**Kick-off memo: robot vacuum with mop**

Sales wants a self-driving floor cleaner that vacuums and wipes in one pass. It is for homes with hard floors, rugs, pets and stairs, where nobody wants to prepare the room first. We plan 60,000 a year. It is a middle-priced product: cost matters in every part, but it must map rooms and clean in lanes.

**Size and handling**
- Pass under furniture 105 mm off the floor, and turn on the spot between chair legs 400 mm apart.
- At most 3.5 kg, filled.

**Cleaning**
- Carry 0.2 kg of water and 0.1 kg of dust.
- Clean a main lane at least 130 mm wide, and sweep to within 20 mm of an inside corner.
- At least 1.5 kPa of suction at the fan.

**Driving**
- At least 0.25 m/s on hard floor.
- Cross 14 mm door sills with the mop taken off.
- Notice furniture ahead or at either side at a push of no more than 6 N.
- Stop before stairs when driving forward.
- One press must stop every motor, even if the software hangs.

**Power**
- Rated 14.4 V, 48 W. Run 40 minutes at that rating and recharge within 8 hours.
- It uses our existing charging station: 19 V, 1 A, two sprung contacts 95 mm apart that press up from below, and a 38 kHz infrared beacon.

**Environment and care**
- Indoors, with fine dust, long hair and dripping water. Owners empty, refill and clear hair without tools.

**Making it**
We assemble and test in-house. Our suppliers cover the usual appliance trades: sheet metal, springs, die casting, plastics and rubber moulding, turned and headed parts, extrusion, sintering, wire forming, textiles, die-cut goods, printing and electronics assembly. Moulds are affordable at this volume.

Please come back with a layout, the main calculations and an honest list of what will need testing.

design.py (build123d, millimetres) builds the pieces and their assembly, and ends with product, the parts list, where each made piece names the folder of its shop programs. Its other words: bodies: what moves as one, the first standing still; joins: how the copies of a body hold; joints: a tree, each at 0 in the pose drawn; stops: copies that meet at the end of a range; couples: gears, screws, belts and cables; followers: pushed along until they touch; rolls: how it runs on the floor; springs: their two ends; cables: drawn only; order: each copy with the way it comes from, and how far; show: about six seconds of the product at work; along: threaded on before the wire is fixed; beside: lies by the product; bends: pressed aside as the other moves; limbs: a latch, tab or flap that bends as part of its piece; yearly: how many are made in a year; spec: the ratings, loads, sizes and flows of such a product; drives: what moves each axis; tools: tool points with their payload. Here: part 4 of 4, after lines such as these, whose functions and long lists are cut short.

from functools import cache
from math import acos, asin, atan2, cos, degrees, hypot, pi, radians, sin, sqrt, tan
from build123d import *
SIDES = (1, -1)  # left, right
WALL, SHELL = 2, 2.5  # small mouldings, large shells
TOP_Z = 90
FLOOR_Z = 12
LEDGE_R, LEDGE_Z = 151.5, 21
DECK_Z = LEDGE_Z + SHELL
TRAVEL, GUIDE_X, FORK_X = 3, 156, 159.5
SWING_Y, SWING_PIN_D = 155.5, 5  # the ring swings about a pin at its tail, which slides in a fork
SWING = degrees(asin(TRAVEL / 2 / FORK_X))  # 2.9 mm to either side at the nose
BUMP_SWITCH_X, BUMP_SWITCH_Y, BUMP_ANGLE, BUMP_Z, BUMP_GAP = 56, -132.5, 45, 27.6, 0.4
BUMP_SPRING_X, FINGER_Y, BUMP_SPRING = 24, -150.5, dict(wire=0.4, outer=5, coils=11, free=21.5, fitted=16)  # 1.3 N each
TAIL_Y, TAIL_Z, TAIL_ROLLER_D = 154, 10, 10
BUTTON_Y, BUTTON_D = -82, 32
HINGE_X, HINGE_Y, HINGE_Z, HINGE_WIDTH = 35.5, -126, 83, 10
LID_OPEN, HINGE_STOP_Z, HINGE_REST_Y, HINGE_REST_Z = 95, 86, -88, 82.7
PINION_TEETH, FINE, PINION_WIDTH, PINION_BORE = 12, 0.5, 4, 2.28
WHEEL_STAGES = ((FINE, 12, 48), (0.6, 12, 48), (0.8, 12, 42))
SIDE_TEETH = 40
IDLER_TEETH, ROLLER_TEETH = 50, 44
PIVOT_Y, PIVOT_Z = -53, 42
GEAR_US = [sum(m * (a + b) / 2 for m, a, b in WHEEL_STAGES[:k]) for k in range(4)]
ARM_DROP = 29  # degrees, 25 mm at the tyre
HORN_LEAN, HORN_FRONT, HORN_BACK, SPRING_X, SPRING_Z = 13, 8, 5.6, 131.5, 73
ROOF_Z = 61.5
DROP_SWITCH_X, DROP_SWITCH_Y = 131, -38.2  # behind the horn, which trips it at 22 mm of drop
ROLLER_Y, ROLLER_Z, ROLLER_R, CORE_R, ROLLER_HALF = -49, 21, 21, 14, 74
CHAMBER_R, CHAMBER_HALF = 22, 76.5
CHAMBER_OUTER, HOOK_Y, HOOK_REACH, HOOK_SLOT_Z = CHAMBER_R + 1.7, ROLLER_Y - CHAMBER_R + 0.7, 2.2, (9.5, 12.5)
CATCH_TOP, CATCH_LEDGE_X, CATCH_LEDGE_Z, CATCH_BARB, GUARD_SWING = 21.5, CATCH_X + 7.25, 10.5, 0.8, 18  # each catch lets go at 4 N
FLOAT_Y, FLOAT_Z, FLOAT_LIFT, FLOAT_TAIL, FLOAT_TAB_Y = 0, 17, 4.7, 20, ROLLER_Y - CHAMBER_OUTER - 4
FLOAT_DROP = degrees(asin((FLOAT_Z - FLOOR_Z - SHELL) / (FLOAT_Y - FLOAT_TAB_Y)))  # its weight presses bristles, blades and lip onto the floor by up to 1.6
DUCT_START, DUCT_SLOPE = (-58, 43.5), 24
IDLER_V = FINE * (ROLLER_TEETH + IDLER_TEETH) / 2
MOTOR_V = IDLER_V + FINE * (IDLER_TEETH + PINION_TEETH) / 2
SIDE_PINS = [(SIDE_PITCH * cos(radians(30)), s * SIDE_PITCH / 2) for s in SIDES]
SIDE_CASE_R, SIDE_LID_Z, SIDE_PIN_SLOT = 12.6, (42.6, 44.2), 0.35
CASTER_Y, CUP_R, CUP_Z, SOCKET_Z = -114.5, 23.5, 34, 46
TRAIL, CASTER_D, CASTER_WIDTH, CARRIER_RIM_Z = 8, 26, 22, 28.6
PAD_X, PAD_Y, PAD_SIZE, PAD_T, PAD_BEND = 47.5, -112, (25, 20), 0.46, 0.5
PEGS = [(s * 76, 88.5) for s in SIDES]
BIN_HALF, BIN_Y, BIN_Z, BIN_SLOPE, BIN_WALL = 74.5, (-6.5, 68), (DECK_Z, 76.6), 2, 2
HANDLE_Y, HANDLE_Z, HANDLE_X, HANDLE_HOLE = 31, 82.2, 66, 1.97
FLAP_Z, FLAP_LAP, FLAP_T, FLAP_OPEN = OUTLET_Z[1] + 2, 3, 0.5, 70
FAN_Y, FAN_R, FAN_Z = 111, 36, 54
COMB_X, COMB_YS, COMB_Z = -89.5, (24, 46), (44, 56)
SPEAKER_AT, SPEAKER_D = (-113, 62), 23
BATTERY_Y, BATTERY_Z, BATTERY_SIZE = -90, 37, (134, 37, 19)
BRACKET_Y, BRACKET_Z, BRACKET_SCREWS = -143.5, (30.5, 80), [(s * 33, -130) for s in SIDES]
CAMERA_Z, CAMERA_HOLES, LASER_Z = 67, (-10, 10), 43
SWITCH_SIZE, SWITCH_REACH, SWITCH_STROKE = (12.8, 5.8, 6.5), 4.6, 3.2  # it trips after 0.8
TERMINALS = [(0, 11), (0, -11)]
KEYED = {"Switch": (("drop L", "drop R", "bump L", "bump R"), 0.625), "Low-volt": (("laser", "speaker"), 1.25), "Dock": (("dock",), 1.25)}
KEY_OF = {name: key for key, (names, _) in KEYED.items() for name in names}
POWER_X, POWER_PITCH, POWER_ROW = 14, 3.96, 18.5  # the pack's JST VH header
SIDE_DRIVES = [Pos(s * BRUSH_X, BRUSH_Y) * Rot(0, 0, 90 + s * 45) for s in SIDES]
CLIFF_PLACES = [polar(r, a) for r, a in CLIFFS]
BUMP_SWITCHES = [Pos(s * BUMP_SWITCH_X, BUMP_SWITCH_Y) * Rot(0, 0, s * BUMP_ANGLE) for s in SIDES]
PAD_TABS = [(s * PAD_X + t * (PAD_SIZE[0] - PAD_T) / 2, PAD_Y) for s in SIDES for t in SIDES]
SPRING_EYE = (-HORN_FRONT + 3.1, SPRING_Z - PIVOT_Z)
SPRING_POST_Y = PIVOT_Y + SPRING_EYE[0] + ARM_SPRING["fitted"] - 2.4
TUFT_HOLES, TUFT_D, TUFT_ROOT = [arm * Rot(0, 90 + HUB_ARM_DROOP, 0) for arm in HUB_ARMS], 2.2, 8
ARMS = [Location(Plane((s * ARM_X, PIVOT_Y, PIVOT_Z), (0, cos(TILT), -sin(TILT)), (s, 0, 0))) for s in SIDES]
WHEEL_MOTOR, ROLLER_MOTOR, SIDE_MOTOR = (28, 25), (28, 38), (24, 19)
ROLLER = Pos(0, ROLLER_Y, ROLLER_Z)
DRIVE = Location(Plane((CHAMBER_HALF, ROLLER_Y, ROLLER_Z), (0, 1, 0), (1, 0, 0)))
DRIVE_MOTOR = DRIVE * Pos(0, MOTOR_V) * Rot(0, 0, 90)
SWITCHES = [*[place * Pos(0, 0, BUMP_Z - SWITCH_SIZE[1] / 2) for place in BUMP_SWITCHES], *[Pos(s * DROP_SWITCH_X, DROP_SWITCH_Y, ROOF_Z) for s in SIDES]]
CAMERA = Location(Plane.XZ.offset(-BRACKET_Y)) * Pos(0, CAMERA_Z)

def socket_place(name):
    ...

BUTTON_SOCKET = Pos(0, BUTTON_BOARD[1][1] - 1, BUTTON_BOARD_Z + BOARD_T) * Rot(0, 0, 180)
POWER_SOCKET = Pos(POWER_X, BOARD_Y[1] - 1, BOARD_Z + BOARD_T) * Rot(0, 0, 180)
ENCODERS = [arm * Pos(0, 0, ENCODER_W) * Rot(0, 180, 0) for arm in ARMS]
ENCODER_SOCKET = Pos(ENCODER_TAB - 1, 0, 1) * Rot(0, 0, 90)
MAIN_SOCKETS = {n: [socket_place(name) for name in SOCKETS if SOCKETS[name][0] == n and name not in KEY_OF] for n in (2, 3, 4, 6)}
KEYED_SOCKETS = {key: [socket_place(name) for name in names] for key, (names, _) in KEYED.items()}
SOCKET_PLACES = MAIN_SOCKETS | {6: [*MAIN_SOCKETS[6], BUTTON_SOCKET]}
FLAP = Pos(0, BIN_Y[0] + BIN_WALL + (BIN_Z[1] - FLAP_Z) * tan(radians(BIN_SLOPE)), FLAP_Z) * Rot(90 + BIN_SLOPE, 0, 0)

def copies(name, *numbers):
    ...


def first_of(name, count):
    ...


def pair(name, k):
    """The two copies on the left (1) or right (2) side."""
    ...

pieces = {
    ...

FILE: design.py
    "Low-volt socket": {"bought": "JST GH 3-way surface-mount header", "finish": "#f0ead8 plastic", "grams": 0.15},
    "Low-volt plug": {"bought": "JST GH 3-way plug, its middle way empty", "finish": "#f0ead8 plastic", "grams": 0.1},
    "Dock socket": {"bought": "JST EH 2-way header", "finish": "#f0ead8 plastic", "grams": 0.25},
    "Dock plug": {"bought": "JST EH 2-way plug", "finish": "#f0ead8 plastic", "grams": 0.2},
    "Power socket": {"bought": "JST VH 3-way header", "finish": "#f0ead8 plastic", "grams": 1},
    "Power plug": {"bought": "JST VH 3-way plug", "finish": "#f0ead8 plastic", "grams": 1.2},
    **{f"{part} {n} way": {"bought": f"JST PH {n}-way {kind}", "finish": "#f0ead8 plastic", "grams": 0.1 * n} for n in SOCKET_PLACES for part, kind in (("Socket", "header"), ("Plug", "plug"))},
}
pieces["Charging pad"]["set"] = True
SOCKET_COPIES = [f"{n} way-{k + 1}" for n, places in MAIN_SOCKETS.items() for k in range(len(places))]
KEYED_COPIES = [(f"{key} socket-{k + 1}", f"{key} plug-{k + 1}", place) for key, places in KEYED_SOCKETS.items() for k, place in enumerate(places)]
BUTTON_SOCKET_COPY = "6 way-4"

X, Y, Z, DOWN = [1, 0, 0], [0, 1, 0], [0, 0, 1], [0, 0, -1]

bodies = {
    "frame": ["Chassis-1"],
    "bumper": ["Bumper ring-1", "Bumper rim-1", "Window-1", "Bumper strip-1", "Tail block-1", "Tail pin-1", *first_of("Ring screw", 12)],
    "tail roller": ["Tail roller-1"],
    "lid": ["Lid-1", "Strike plate-1", *first_of("Lid hinge", 2)],
    "button": ["Button-1", "Start plunger-1"],
    "brush housing": ["Brush housing-1", "Duct cover-1", "Duct gasket-1", "Drive case-1", "Drive cover-1", *first_of("Drive screw", 2), "Drive cover screw-1", "Roller motor-1",
                      *copies("Motor screw", 5, 6), "Idler pin-1", "Roller bush-1", *first_of("Roller bearing outer", 2), "Bearing cap-1", "Guard-1", "Guard lip-1"],
    "roller": [*first_of("Roller half", 2), *first_of("Bristle row", 2), *first_of("Blade", 2), "Roller pin-1", "Roller gear-1", *first_of("Roller bearing inner", 2)],
    "idler": ["Idler-1"],
    "roller rotor": ["Roller motor shaft-1", "Pinion-3"],
    "caster": ["Caster carrier-1", "Caster stem-1", "Caster clip-1", "Caster pin-1"],
    "caster wheel": ["Caster wheel-1"],
    "fan": ["Impeller-1"],
    "bin": ["Bin-1", "Bin flap-1", "Bin lid-1", "Lid gasket-1", "Filter-1", *first_of("Handle pin", 2)],
    "bin handle": ["Bin handle-1"],
    "tank": ["Tank tray-1", "Tank top-1", "Fill plug-1", *first_of("Wick", 3), *first_of("Hook strip", 2)],
}


def hinge_joint(name, on, at, axis, **more):
    return {"name": name, "type": "hinge", "on": on, "moves": name, "at": list(at), "axis": axis, **more}


def slide_joint(name, on, at, axis, travel, **more):
    return {"name": name, "type": "slide", "on": on, "moves": name, "at": list(at), "axis": axis, "range": travel, **more}


def mesh(follows, drive, drive_teeth, follower_teeth, between):
    return {"follows": follows, "drive": drive, "ratio": -drive_teeth / follower_teeth, "between": between}


def put(what, way, travel=30, **more):
    return {"put": [what] if isinstance(what, str) else what, "from": way, "travel": travel, **more}


def start(what):
    return {"put": [what] if isinstance(what, str) else what}


def group(name, *steps):
    return {"group": name, "steps": list(steps)}


joints = [
    # The springs hold both guides on their forward stops. A knock on one side lifts the opposite guide off and swings the ring onto the knocked side's switch; one from ahead trips both.
    {"name": "bumper", "type": "turn-slide", "on": "frame", "moves": "bumper", "at": [0, SWING_Y, LEDGE_Z], "axis": Y, "about": Z,
     "range": {"slide": [0, TRAVEL], "turn": [-SWING, SWING]}, "after": {"bumper.slide": TRAVEL / 2}},
    hinge_joint("tail roller", "bumper", (0, TAIL_Y, TAIL_Z), X),
    hinge_joint("lid", "frame", (0, HINGE_Y, HINGE_Z), X, range=[0, LID_OPEN]),
    slide_joint("button", "frame", (0, BUTTON_Y, TOP_Z), DOWN, [0, 0.3], holds_by="hand"),  # the switch's own spring lifts it
    hinge_joint("brush housing", "frame", (0, FLOAT_Y, FLOAT_Z), X, range=[-FLOAT_LIFT, FLOAT_DROP], lifted=True, holds_by="load"),  # it rides on the floor, on its brush
    hinge_joint("roller", "brush housing", ROLLER.position, X),
    hinge_joint("idler", "brush housing", (DRIVE * Pos(0, IDLER_V, 6)).position, X),
    hinge_joint("roller rotor", "brush housing", DRIVE_MOTOR.position, X),
    hinge_joint("caster", "frame", (0, CASTER_Y, CUP_Z), Z),
    hinge_joint("caster wheel", "caster", (0, CASTER_Y - TRAIL, CASTER_D / 2), X),
    hinge_joint("fan", "frame", (0, FAN_Y, FAN_Z + 15), Z),
    slide_joint("bin", "frame", (0, HANDLE_Y, BIN_Z[1]), Z, [0, 70], comes_out=True, lifts_off=True, after={"lid": LID_OPEN}),
    hinge_joint("bin handle", "bin", (0, HANDLE_Y, HANDLE_Z), X, range=[0, 180], after={"lid": LID_OPEN}),
    slide_joint("tank", "frame", (0, PEGS[0][1], LEDGE_Z), DOWN, [0, 20], comes_out=True, lifted=True, holds_by=["Grommet-1", "Tank top-1"]),
]
couples = [mesh("idler", "roller", ROLLER_TEETH, IDLER_TEETH, ["Idler-1", "Roller gear-1"]), mesh("roller rotor", "idler", IDLER_TEETH, PINION_TEETH, ["Pinion-3", "Idler-1"])]
stops = [{"joint": "bumper.slide", "at": at, "between": ["Bumper ring-1", "Chassis-1"]} for at in (0, TRAVEL)] + [
    {"joint": "lid", "at": 0, "between": ["Strike plate-1", "Latch plunger-1"]}, {"joint": "lid", "at": LID_OPEN, "between": ["Lid hinge-1", "Top cover-1"]},
    {"joint": "button", "at": 0.3, "between": ["Start plunger-1", "Start switch-1"]},
    *[{"joint": "brush housing", "at": at, "between": ["Brush housing-1", "Chassis-1"]} for at in (-FLOAT_LIFT, FLOAT_DROP)],
    {"joint": "bin", "at": 0, "between": ["Bin-1", "Chassis-1"]}, {"joint": "tank", "at": 0, "between": ["Tank top-1", "Chassis-1"]},
    *[{"joint": "bin handle", "at": at, "between": ["Bin handle-1", "Bin lid-1"]} for at in (0, 180)]]
drives = [{"joint": "roller", "by": ["Roller motor-1", "Roller motor shaft-1"], "rated": 0.055, "peak": 0.25, "speed": 8400},
          {"joint": "fan", "by": ["Blower-1", "Impeller-1"], "rated": 0.0075, "peak": 0.02, "speed": 108000}]
joins = [
    *[[c, "Chassis-1", "stake"] for c in first_of("Charging pad", 2)],
    *[[c, "Chassis-1", "press"] for c in first_of("Grommet", 2)], ["Rating plate-1", "Chassis-1", "glue"],
    *[[c, "Chassis-1", "glue"] for c in ("Speaker-1", *first_of("Cliff sensor", 3), *first_of("Microswitch", 2))],  # hot-melt, which can be peeled off
    ["Bumper rim-1", "Bumper ring-1", "glue"],  # solvent cement in the lap of its spigot: the ring is too large for a welding horn
    ["Window-1", "Bumper ring-1", "glue"], ["Tail pin-1", "Tail block-1", "snap"],
    *[[c, "Lid-1", "glue"] for c in (*first_of("Lid hinge", 2), "Strike plate-1")],
    ["Push latch-1", "Top cover-1", "snap"], ["Button-1", "Start plunger-1", "press"], ["Dock eye-1", "Top cover-1", "glue"], ["Start switch-1", "Button board-1", "solder"],
    ["Duct cover-1", "Brush housing-1", "weld"], ["Duct gasket-1", "Brush housing-1", "snap"], ["Roller bush-1", "Drive case-1", "press"], ["Idler pin-1", "Drive case-1", "press"],
    ["Roller bearing outer-1", "Drive cover-1", "press"], ["Roller bearing outer-2", "Bearing cap-1", "press"], ["Roller bearing inner-2", "Roller pin-1", "press"],
    ["Pinion-3", "Roller motor shaft-1", "press"], ["Roller half-1", "Roller half-2", "weld"], ["Roller pin-1", "Roller half-1", "glue"],
    *[[f"Bristle row-{k}", f"Roller half-{k}", "glue"] for k in (1, 2)],
    ["Guard-1", "Brush housing-1", "snap"], ["Guard lip-1", "Guard-1", "glue"],
    ["Caster stem-1", "Caster carrier-1", "press"], ["Caster pin-1", "Caster carrier-1", "snap"],
    ["Tank top-1", "Tank tray-1", "weld"], ["Fill plug-1", "Tank top-1", "press"],
    *[[c, "Tank tray-1", "press"] for c in first_of("Wick", 3)], *[[c, "Tank tray-1", "glue"] for c in first_of("Hook strip", 2)],
    ["Cloth pocket-1", "Cloth-1", "sew"], ["Bin flap-1", "Bin-1", "glue"], ["Bin lid-1", "Bin-1", "snap"], ["Lid gasket-1", "Bin lid-1", "glue"], *[[c, "Bin lid-1", "press"] for c in first_of("Handle pin", 2)],
    ["Suction gasket-1", "Fan hood-1", "glue"], ["Fan gasket-1", "Fan hood-1", "glue"], ["Battery pad-1", "Board carrier-1", "glue"], ["Line laser-1", "Sensor bracket-1", "glue"],
    *[[f"Socket {c}", "Main board-1", "solder"] for c in SOCKET_COPIES], [f"Socket {BUTTON_SOCKET_COPY}", "Button board-1", "solder"],
    *[[f"Plug {c}", f"Socket {c}", "press"] for c in (*SOCKET_COPIES, BUTTON_SOCKET_COPY)], *[[c, "Main board-1", "solder"] for c in first_of("Beacon receiver", 2)],
    ["Power socket-1", "Main board-1", "solder"], ["Power plug-1", "Power socket-1", "press"],
    *[[header, "Main board-1", "solder"] for header, _, _ in KEYED_COPIES], *[[lead, header, "press"] for header, lead, _ in KEYED_COPIES],
]
springs, followers, side_order = [], [], []
for k, s, side, arm, drive in zip((1, 2), SIDES, ("left", "right"), ARMS, SIDE_DRIVES):
    cover, housing, out, inward = f"{side.title()} arm cover-1", f"{side.title()} wheel housing-1", [s, 0, 0], [-s, 0, 0]
    first_side, second_side = pair("Side gear", k)
    gear_pins = [f"Arm pin-{k}", f"Second gear pin-{k}"]
    header, lead_plug = f"Encoder socket-{k}", f"Plug 6 way-{k + 4}"
    bodies |= {
        f"{side} arm": [f"Arm case-{k}", cover, *pair("Arm screw", k), f"Nose screw-{k}", f"Wheel motor-{k}", f"Encoder board-{k}", header, lead_plug, *pair("Motor screw", k), *gear_pins, *pair("Axle bearing outer", k)],
        f"{side} wheel": [*[f"{n}-{k}" for n in ("Output gear", "Axle", "Wheel", "Tyre", "Wheel washer", "Wheel screw")], *pair("Axle bearing inner", k)],
        f"{side} second gear": [f"Second gear-{k}"], f"{side} first gear": [f"First gear-{k}"],
        f"{side} wheel rotor": [f"Wheel motor shaft-{k}", f"Pinion-{k}", f"Encoder magnet-{k}"],
        f"{side} brush": [f"Side spindle-{k}", f"Brush hub-{k}", *copies("Tuft", 3 * k - 2, 3 * k - 1, 3 * k)],
        f"{side} lower gear": [second_side], f"{side} upper gear": [first_side],
        f"{side} brush rotor": [f"Side motor shaft-{k}", f"Pinion-{k + 3}"],
        f"{side} bump switch": [f"Switch plunger-{k}"], f"{side} drop switch": [f"Switch plunger-{k + 2}"]}
    joints += [
        hinge_joint(f"{side} arm", "frame", arm.position, X, range=[-ARM_DROP, 0], lifted=True, holds_by="load"),
        *[hinge_joint(f"{side} {name}", f"{side} arm", (arm * Pos(u, 0)).position, X) for name, u in zip(("wheel rotor", "first gear", "second gear", "wheel"), GEAR_US)],
        *[hinge_joint(f"{side} {name}", "frame", (drive * Pos(*p, 35)).position, Z) for name, p in zip(("brush", "brush rotor", "upper gear", "lower gear"), [(0, 0), (0, 0), *SIDE_PINS])],
        slide_joint(f"{side} bump switch", "frame", (s * BUMP_SWITCH_X, BUMP_SWITCH_Y, BUMP_Z), list(Plane(SWITCHES[k - 1]).y_dir), [0, SWITCH_STROKE]),
        slide_joint(f"{side} drop switch", "frame", (s * DROP_SWITCH_X, DROP_SWITCH_Y, ROOF_Z + SWITCH_SIZE[1] / 2), Y, [0, SWITCH_STROKE])]
    followers += [{"joint": f"{side} bump switch", "between": [f"Switch plunger-{k}", "Bumper ring-1"], "toward": -1}, {"joint": f"{side} drop switch", "between": [f"Switch plunger-{k + 2}", cover], "toward": -1}]
    couples += [
        mesh(f"{side} second gear", f"{side} wheel", *WHEEL_STAGES[2][:0:-1], [f"Second gear-{k}", f"Output gear-{k}"]),
        mesh(f"{side} first gear", f"{side} second gear", *WHEEL_STAGES[1][:0:-1], [f"First gear-{k}", f"Second gear-{k}"]),
        mesh(f"{side} wheel rotor", f"{side} first gear", *WHEEL_STAGES[0][:0:-1], [f"Pinion-{k}", f"First gear-{k}"]),
        mesh(f"{side} lower gear", f"{side} brush", SIDE_TEETH, PINION_TEETH, [second_side, f"Side spindle-{k}"]),
        mesh(f"{side} upper gear", f"{side} lower gear", SIDE_TEETH, PINION_TEETH, [first_side, second_side]),
        mesh(f"{side} brush rotor", f"{side} upper gear", SIDE_TEETH, PINION_TEETH, [f"Pinion-{k + 3}", first_side])]
    stops += [{"joint": f"{side} arm", "at": at, "between": [cover, housing]} for at in (-ARM_DROP, 0)]
    drives += [{"joint": f"{side} wheel", "by": [f"Wheel motor-{k}", f"Wheel motor shaft-{k}"], "rated": 0.3, "peak": 0.8, "speed": 510},
               {"joint": f"{side} brush", "by": [f"Side motor-{k}", f"Side motor shaft-{k}"], "rated": 0.04, "peak": 0.15, "speed": 960}]
    springs += [{"copy": f"Arm spring-{k}", "from": [f"{side} arm", [s * SPRING_X, PIVOT_Y + SPRING_EYE[0] - 1.2, SPRING_Z]], "to": ["frame", [s * SPRING_X, SPRING_POST_Y + 1.2, SPRING_Z]]},
                {"copy": f"Bumper spring-{k}", "from": ["bumper", [s * BUMP_SPRING_X, FINGER_Y, BUMP_Z]], "to": ["frame", [s * BUMP_SPRING_X, FINGER_Y + BUMP_SPRING["fitted"], BUMP_Z]]}]
    joins += [
        *[[c, f"Arm case-{k}", "press"] for c in (*gear_pins, *pair("Axle bearing outer", k))], *[[c, f"Axle-{k}", "press"] for c in pair("Axle bearing inner", k)],  # the axle is a push fit
        [f"Pinion-{k}", f"Wheel motor shaft-{k}", "press"], [f"Encoder magnet-{k}", f"Wheel motor shaft-{k}", "press"], [f"Encoder board-{k}", f"Wheel motor-{k}", "solder"],
        [header, f"Encoder board-{k}", "solder"], [lead_plug, header, "press"], [f"Tyre-{k}", f"Wheel-{k}", "overmould"], [f"Microswitch-{k + 2}", housing, "glue"], [f"Pinion-{k + 3}", f"Side motor shaft-{k}", "press"],
        [f"Brush hub-{k}", f"Side spindle-{k}", "snap"], *[[c, f"Side case-{k}", "press"] for c in pair("Side pin", k)], *[[c, f"Brush hub-{k}", "press"] for c in copies("Tuft", 3 * k - 2, 3 * k - 1, 3 * k)]]  # each tuft is driven in with an anchor wire
    side_order += [
        group(f"{side} encoder", start(f"Encoder board-{k}"), put(header, inward), put(lead_plug, list(-Plane(arm).x_dir), 8)),
        group(f"{side} wheel motor", start([f"Wheel motor-{k}", f"Wheel motor shaft-{k}"]), put(f"Pinion-{k}", out), put(f"@{side} encoder", inward), put(f"Encoder magnet-{k}", inward)),
        group(f"{side} wheel", start(f"Wheel-{k}"), put(f"Tyre-{k}", inward)),
        # An anvil backs the outboard bearing's inner ring through the empty inboard seat while the axle goes in; the inboard bearing follows, pressed on both rings against the axle's head.
        group(f"{side} arm", start(f"Arm case-{k}"), put([f"Axle bearing inner-{2 * k}", f"Axle bearing outer-{2 * k}"], out), put(f"@{side} wheel motor", inward, 40),
              put(pair("Motor screw", k), out), put(gear_pins, out), put(f"First gear-{k}", out), put(f"Second gear-{k}", out), put(f"Output gear-{k}", out), put(f"Axle-{k}", out, 40),
              put([f"Axle bearing inner-{2 * k - 1}", f"Axle bearing outer-{2 * k - 1}"], inward), put(cover, out), put(pair("Arm screw", k), inward),
              put(f"Nose screw-{k}", out), put(f"@{side} wheel", inward, 40), put(f"Wheel washer-{k}", inward), put(f"Wheel screw-{k}", inward)),
        put(f"@{side} arm", Z, 90), put(housing, Z, 60), put(copies("Housing screw", *range(4 * k - 3, 4 * k + 1)), Z, 60),
        put([f"Microswitch-{k + 2}", f"Switch plunger-{k + 2}"], Z), put(f"Arm spring-{k}", Z),
        group(f"{side} brush motor", start([f"Side motor-{k}", f"Side motor shaft-{k}"]), put(f"Pinion-{k + 3}", DOWN), put(f"Side cover-{k}", DOWN), put(pair("Motor screw", k + 3), DOWN)),
        group(f"{side} side drive", start(f"Side case-{k}"), put(pair("Side pin", k), Z), put(f"Side spindle-{k}", Z, 40), put(second_side, Z), put(first_side, Z), put(f"@{side} brush motor", Z)),
        put(f"@{side} side drive", Z, 70), put(copies("Side drive screw", 3 * k - 2, 3 * k - 1, 3 * k), Z, 50),
        group(f"{side} brush", start(f"Brush hub-{k}"),
              *[put(f"Tuft-{3 * k - 2 + n}", list(Plane(place).z_dir), 15) for n, place in enumerate(TUFT_HOLES)])]

order = [
    start("Chassis-1"),
    put([*first_of("Charging pad", 2), "Rating plate-1", *first_of("Grommet", 2)], DOWN),
    put([*first_of("Cliff sensor", 3), *first_of("Bumper spring", 2), "Speaker-1"], Z),
    *[put([f"Microswitch-{k}", f"Switch plunger-{k}"], Z) for k in (1, 2)],
    group("caster axle", start("Caster wheel-1"), put("Caster pin-1", X, 40)),
    group("caster", start("Caster carrier-1"), put("Caster stem-1", DOWN, 50), put("@caster axle", DOWN)),
    put("@caster", DOWN, 50), put("Caster clip-1", [-1, 0, 0], 12),
    group("bearing cap", start("Bearing cap-1"), put(["Roller bearing inner-2", "Roller bearing outer-2"], [-1, 0, 0])),
    group("roller", start("Roller half-1"), put([*first_of("Blade", 2), "Roller pin-1"], Z), put("Roller half-2", Z), put("Bristle row-1", DOWN), put("Bristle row-2", Z), put("@bearing cap", [-1, 0, 0])),
    group("roller motor", start(["Roller motor-1", "Roller motor shaft-1"]), put("Pinion-3", X)),
    group("drive cover", start("Drive cover-1"), put(["Roller bearing inner-1", "Roller bearing outer-1"], [-1, 0, 0])),
    group("roller drive", start("Drive case-1"), put(["Roller bush-1", "Idler pin-1"], X), put("@roller motor", [-1, 0, 0]), put(copies("Motor screw", 5, 6), X),
          put("Roller gear-1", X), put("Idler-1", X), put("@drive cover", X), put("Drive cover screw-1", X)),
    group("brush unit", start("Brush housing-1"), put("Duct cover-1", [0, -sin(radians(DUCT_SLOPE)), cos(radians(DUCT_SLOPE))]), put("Duct gasket-1", Y),
          put("@roller drive", X, 55), put(first_of("Drive screw", 2), X)),
    put("@brush unit", Z, 90), put(first_of("Keeper", 2), Z), put(first_of("Keeper screw", 4), Z),
    *side_order,
    group("hood", start("Fan hood-1"), put("Suction gasket-1", [0, -1, 0]), put("Fan gasket-1", Z)),
    put("@hood", Z, 60), put(first_of("Hood screw", 4), Z), put(["Blower-1", "Impeller-1"], Z), put(first_of("Blower screw", 3), Z),
    group("ranging module", start("Sensor bracket-1"), put(["Camera-1", "Line laser-1"], [0, -1, 0]), put(first_of("Camera screw", 2), Y)),
    put("@ranging module", Z, 60), put(first_of("Bracket screw", 2), Z),
    put("Battery-1", Z, 50),
    group("carrier", start("Board carrier-1"), put("Battery pad-1", DOWN, 40)),
    put("@carrier", Z, 60), put(first_of("Carrier screw", 4), Z, 50),
    group("main board", start("Main board-1"), put(["Power socket-1", *first_of("Beacon receiver", 2), *[header for header, _, _ in KEYED_COPIES], *[f"Socket {c}" for c in SOCKET_COPIES]], Z)),
    put("@main board", Z), put(first_of("Board screw", 6), Z),
    *[put(f"Plug {n} way-{k + 1}", list(-Plane(place).y_dir), 6) for n, places in MAIN_SOCKETS.items() for k, place in enumerate(places)], put("Power plug-1", Y, 9),
    *[put(lead, list(-Plane(place).y_dir), 6) for _, lead, place in KEYED_COPIES],
    group("bumper", start("Bumper ring-1"), {"put": ["Window-1"], "path": [[0, 4.5, 0], [0, 0, 80]]}, put("Bumper rim-1", Z)),
    put("@bumper", Z, 80), put("Bumper strip-1", DOWN),
    group("tail axle", start("Tail roller-1"), put("Tail pin-1", X, 40)),
    group("tail", start("Tail block-1"), put("@tail axle", DOWN)),
    put("@tail", DOWN), put(first_of("Ring screw", 12), DOWN),
    group("button board", start("Button board-1"), put(["Start switch-1", "Start plunger-1"], Z), put(f"Socket {BUTTON_SOCKET_COPY}", Z), put(f"Plug {BUTTON_SOCKET_COPY}", Y, 8), put("Button-1", Z)),
    group("top", start("Top cover-1"), put("Dock eye-1", DOWN),
          *[{"put": [c], "turn": {"at": [0, HINGE_Y, HINGE_Z], "axis": X, "angle": 14}, "path": [[0, 0, -5.5], [0, -2, 0], [0, 0, -45]]} for c in first_of("Lid hinge", 2)],
          put(copies("Keeper", 3, 4, 5, 6), DOWN), put(copies("Keeper screw", *range(5, 13)), DOWN),
          put("@button board", DOWN), put(first_of("Button board screw", 4), DOWN), put(["Push latch-1", "Latch plunger-1"], Z)),
    put("@top", Z, 70), put(first_of("Cover screw", 6), Z, 70),
    group("bin lid", start("Bin lid-1"), put("Lid gasket-1", DOWN), put("Bin handle-1", Z), put("Handle pin-1", X, 10), put("Handle pin-2", [-1, 0, 0], 10)),
    group("bin", start("Bin-1"), put("Bin flap-1", Z, 40), put("Filter-1", Z, 60), put("@bin lid", Z)),
    put("@bin", Z, 75),
    group("lid", start("Lid-1"), put("Strike plate-1", DOWN)),
    put("@lid", Z),  # the hinges lie on their rests, and the recess guides the pegs to their holes
    group("guard", start("Guard-1"), put("Guard lip-1", DOWN)),
    {"put": ["@roller"], "turn": {"at": [ROLLER_HALF - 2.4, ROLLER_Y, ROLLER_Z], "axis": Y, "angle": -10}, "path": [[-6.3, 0, -1.1], [0, 0, -50]]},
    {"put": ["@guard"], "turn": {"at": [0, ROLLER_Y - CHAMBER_R - 0.15, HOOK_SLOT_Z[0]], "axis": X, "angle": -GUARD_SWING}, "path": [[0, 2.1, -0.7], [0, 0, -30]]},
    put("@left brush", DOWN), put("@right brush", DOWN),
    group("tank", start("Tank tray-1"), put("Tank top-1", Z), put("Fill plug-1", Z), put([*first_of("Wick", 3), *first_of("Hook strip", 2)], DOWN)),
    put("@tank", DOWN),
    group("cloth", start("Cloth-1"), put("Cloth pocket-1", Z)),
    put("@cloth", Z),
]


def cable(d, finish, first, points, last):
    """A lead between two ends (body, place, direction) that runs smoothly through points on the frame."""
    places = [Vector(p) for p in (first[1], *points, last[1])]
    ways = [Vector(first[2]), *[(b - a).normalized() + (c - b).normalized() for a, b, c in zip(places, places[1:], places[2:])], Vector(last[2])]
    owners = [first[0], *["frame"] * len(points), last[0]]
    return {"d": d, "finish": f"{finish} plastic", "through": [[body, list(p), list(way.normalized())] for body, p, way in zip(owners, places, ways)]}


def leaves(place, pin, body="frame"):
    """Where a wire leaves a plug, so many millimetres beside its middle."""
    return body, (place * Pos(pin, -2, 2.4)).position, -Plane(place).y_dir


def enters(place, pin, body="frame"):
    return body, leaves(place, pin)[1], Plane(place).y_dir


def plug(name, pin):
    return leaves(socket_place(name), pin * KEYED[KEY_OF[name]][1] if name in KEY_OF else pin)


def ribbon(name, colours, points, end, twist=0):
    """Wires side by side from a plug of the main board, twisted by so many degrees on their way; end gives each one's far end by its pin."""
    place, pins = socket_place(name), range(1 - len(colours), len(colours), 2)
    route, across, sides = [Vector(p) for p in (place.position, *points, end(0)[1])], Plane(place).x_dir, []
    for before, after in zip(route, route[2:]):
        way = (after - before).normalized()
        across = (across - way * across.dot(way)).normalized().rotate(Axis((0, 0, 0), way), twist / (len(points) + 1))
        sides.append(across)
    return [cable(0.9, colour, plug(name, pin), [p + side * pin * 0.6 for p, side in zip(route[1:], sides)], end(pin)) for pin, colour in zip(pins, colours)]


def on_side(s, *points):
    return [(s * x, y, z) for x, y, z in points]


def beside(points, offset):
    return [Vector(p) + Vector(offset) for p in points]


# Supply: the 14.4 V pack through an 8 A fuse: 3.3 A with everything at its rating, 6.1 A with every drive at its limit. 5 V, 1 A from a step-down converter; 3.3 V, 0.4 A from a regulator.
# Charging: the dock gives 19 V, 1 A at the pads. A BQ24610 charges at 0.6 A to 16.8 V by itself, with precharge, end of charge, timer and the pack's thermistor; the dock also feeds the logic.
# On and off: the button latches the logic's supply and the controller lets it go; off, the pack gives 0.05 mA. A second MOSFET feeds all drives; the button or the watchdog's reset opens it.
# Wheel motors: one DRV8871 each, limited to 0.95 A, which is 0.8 N m at the wheel; their encoders take 3.3 V in the same six-way lead, wired pin to pin.
# Roller and side brush motors: one MOSFET, shunt and flywheel diode each, two wires with the supply on pin 1; the controller cuts a roller that draws over 2 A and a side brush over 0.25 A.
# Blower: 14.4 V, speed and tacho, four-way lead.
# Bump and drop switches: two wires each to the controller, on plugs of their own series with ground on pin 1. Cliff sensors: 3.3 V, three-way leads.
# Traction jacks the arms out on a sill, so a dropped wheel stops the drives at once only if the cliff sensors see no floor, and otherwise after 2 s of backing off.
# No cliff sensor looks backward, so the controller backs the robot only over floor that it has just driven across.
# Camera: 5 V and a serial line. Laser: switched 5 V. Speaker: PAM8302. Beacon receivers: 3.3 V, on the main board. Button board: 3.3 V, switch, lamps and remote receiver, six-way lead.
WIRES, CLIFF_WIRES = ((1, "red"), (-1, "black")), ("red", "white", "black")
SERVICE_LOOP = [(-3, -55, 68), (-14, -44, 70), (-38, -41, 71), (-60, -38, 73), (-68, -27, 75), (-55, -19, 77), (-28, -20, 77), (-6, -29, 77), (0, -44, 77.5), (0, -53, 79.6)]  # 190 long: the cover lifts clear while plugged in
cables = [
    *ribbon("camera", ("red", "black", "green", "white"), [], lambda pin: ("frame", (CAMERA * Pos(pin, 0, -4)).position, (0, -1, 0))),
    *ribbon("cliff F", CLIFF_WIRES, [(12, -136, 59), (12, -137, 48), (12, -142.3, 39)], lambda pin: ("frame", (CLIFF_PLACES[0] * Pos(6.5 + pin, 0, 27)).position, (-0.2, -0.2, -1))),
    *ribbon("button", ("red", "grey", "white", "orange", "green", "black"), SERVICE_LOOP, lambda pin: enters(BUTTON_SOCKET, pin), twist=180),
    *ribbon("fan", ("red", "black", "blue", "yellow"), [(-40, -55, 65), (-65, -40, 58), (-86, -21, 53), (COMB_X, COMB_YS[0], 50.5), (COMB_X, COMB_YS[1], 50.5), (-86, 59, 53), (-85, 74, 58), (-68, 85, 67), (-40, 92, 77), (-20, 103, 79.8)],
            lambda pin: ("frame", (-9, FAN_Y - 4 + pin, FAN_Z + 23.6), (1, 0.3, -0.6))),
    cable(1.2, "red", plug("dock", 1), [(22, -134, 61), (22, -129, 50), (26, -120, 43), (35, -113, 30)], ("frame", (PAD_TABS[1][0] + 1.8, PAD_Y, FLOOR_Z + SHELL + PAD_T), DOWN)),
    cable(1.2, "black", plug("dock", -1), [(20, -134, 61), (16, -128, 53), (0, -123, 52), (-20, -119, 45), (-35, -113, 30)], ("frame", (PAD_TABS[2][0] - 1.8, PAD_Y, FLOOR_Z + SHELL + PAD_T), DOWN)),
    *[cable(1.5, colour, leaves(POWER_SOCKET, -pin), [(POWER_X + pin, -60.5, 60.5), (POWER_X + pin, -65, 52.5)], ("frame", (POWER_X + pin, BATTERY_Y + 17.8, BATTERY_Z + 13), (0, -1, -0.2)))
      for pin, colour in ((POWER_PITCH, "red"), (0, "white"), (-POWER_PITCH, "black"))]]
for pin, colour in WIRES:
    cables += [
        cable(1, colour, plug("laser", pin), beside([(-11, -134, 61), (-9, -128, 52), (-4, -126, 45.5)], (pin, 0, 0)), ("frame", (pin, BRACKET_Y + 11, LASER_Z), (0, -1, 0))),
        cable(1.1, colour, plug("roller", -pin), [(23 + pin * 0.8, -57 - 2 * pin, 68), (27.5, -47 - 5 * pin, 64)],
              ("brush housing", (CHAMBER_HALF - ROLLER_MOTOR[1] - 2.5, ROLLER_Y - pin * TERMINALS[0][1], ROLLER_Z + MOTOR_V), (1, -pin * 0.6, -0.3))),
        cable(1, colour, plug("speaker", pin), beside([(-52, -57, 63), (-72, -42, 54), (-88, -20, 46), (COMB_X, COMB_YS[0], 46), (COMB_X, COMB_YS[1], 46), (-95, 52.5, 42)], (0, 0, -pin * 0.7)),
              ("frame", (SPEAKER_AT[0] + 7.5 - 1.3 * pin, SPEAKER_AT[1] - 7.5 - 1.3 * pin, DECK_Z + 5.5), (-1, 1, -1.4)))]
for s, letter, side, encoder, drive, bump in zip(SIDES, "LR", ("left", "right"), ENCODERS, SIDE_DRIVES, BUMP_SWITCHES):
    cables += ribbon(f"wheel {letter}", ("red", "orange", "green", "yellow", "blue", "black"), on_side(s, (78, -85, 66.5), (88, -85, 61), (92.5, -81, 51.5)),
                     lambda pin: enters(encoder * ENCODER_SOCKET, pin, f"{side} arm"), twist=s * 180)
    cables += ribbon(f"cliff {letter}", CLIFF_WIRES, on_side(s, (78, -103, 64), (85, -95, 55), (101, -87.5, 49), (120, -84.5, 45), (130, -80.5, 37)),
                     lambda pin: ("frame", (CLIFF_PLACES[s] * Pos(-s * 7.5 + pin, 0, 27)).position, DOWN))
    for pin, colour in WIRES:
        cables += [
            cable(1, colour, plug(f"side {letter}", -pin), on_side(s, (73, -113.5, 65.5 + pin), (82, -112 + 1.5 * pin, 68), (94.5 + 5 * pin, -106.5 + 5 * pin, 68)),
                  ("frame", (drive * Pos(0, -pin * s * TERMINALS[0][1] * SIDE_MOTOR[0] / 28, SIDE_LID_Z[1] + SIDE_MOTOR[1] + 2.5)).position, (s, 0.4, -0.8))),
            cable(1, colour, plug(f"drop {letter}", pin * s), on_side(s, *beside([(84, -94, 70), (102, -82, 70), (114.5, -60, 65), (116.5, -38, 64.4)], (-0.6 * pin, 0.6 * pin, 0)), (122.5 + pin, -28 + 0.7 * pin, 65)),
                  ("frame", (s * (DROP_SWITCH_X + 4 * pin), DROP_SWITCH_Y + 9.2, ROOF_Z + SWITCH_SIZE[1] / 2), (s, -0.2, -0.1))),
            cable(1, colour, plug(f"bump {letter}", pin), [(s * x + pin, y, z) for x, y, z in ((54, -134, 61), (53, -130, 50), (49, -121, 41))] + [(bump * Pos(3.6 * pin, 14, BUMP_Z + 3.5)).position],
                  ("frame", (bump * Pos(4 * pin, 9.5, BUMP_Z)).position, -Plane(bump).y_dir))]

product = {
    "name": "Robot vacuum with mop",
    "yearly": 60000,
    "pieces": pieces, "bodies": bodies, "joins": joins, "joints": joints, "stops": stops, "couples": couples, "followers": followers, "springs": springs, "drives": drives,
    "bends": [["Duct gasket-1", "Bin-1"], *[[tuft, row] for tuft in first_of("Tuft", 6) for row in first_of("Bristle row", 2)]],
    "rolls": {"along": [0, -1, 0], "wheels": [["left wheel", "Tyre-1"], ["right wheel", "Tyre-2"], ["caster wheel", "Caster wheel-1"]]},
    "tools": [{"on": "Bin-1", "at": [0, HANDLE_Y, 40], "payload_kg": 0.3}],
    "limbs": [{"name": "flap", "of": "Bin flap-1", "box": [[-40, -30, -1], [40, 0, 1]], "at": list((FLAP * Pos(0, 0, -FLAP_T)).position), "axis": X, "range": [0, FLAP_OPEN]}],
    "beside": ["Cloth-1", "Cloth pocket-1"],
    "cables": cables, "order": order,
    "show": [{"move": {"button": 0.3}, "seconds": 0.3}, {"move": {"button": 0}, "seconds": 0.3},
             {"move": {"roll": -200, "left brush": -720, "right brush": 720, "roller": 1440, "fan": 3600}, "seconds": 1.5, "steady": True},
             {"move": {"roll": 0, "left brush": -1440, "right brush": 1440, "roller": 2880, "fan": 7200}, "seconds": 2, "steady": True},
             {"move": {"bumper.slide": TRAVEL}, "seconds": 0.3}, {"move": {"bumper.slide": TRAVEL / 2, "bumper.turn": SWING}, "seconds": 0.3},
             {"move": {"bumper.slide": 0, "bumper.turn": 0}, "seconds": 0.3},
             {"move": {"lid": LID_OPEN}, "seconds": 1}],
    "spec": {"grams": 2700, "volts": 14.4, "watts": 48,
             "flows": [{"of": "air", "in": [0, ROLLER_Y + CORE_R + 3, ROLLER_Z + 8], "out": [FAN_R - 13, FAN_Y + 30, FAN_Z + 9], "open": {"flap": FLAP_OPEN}}]},
}
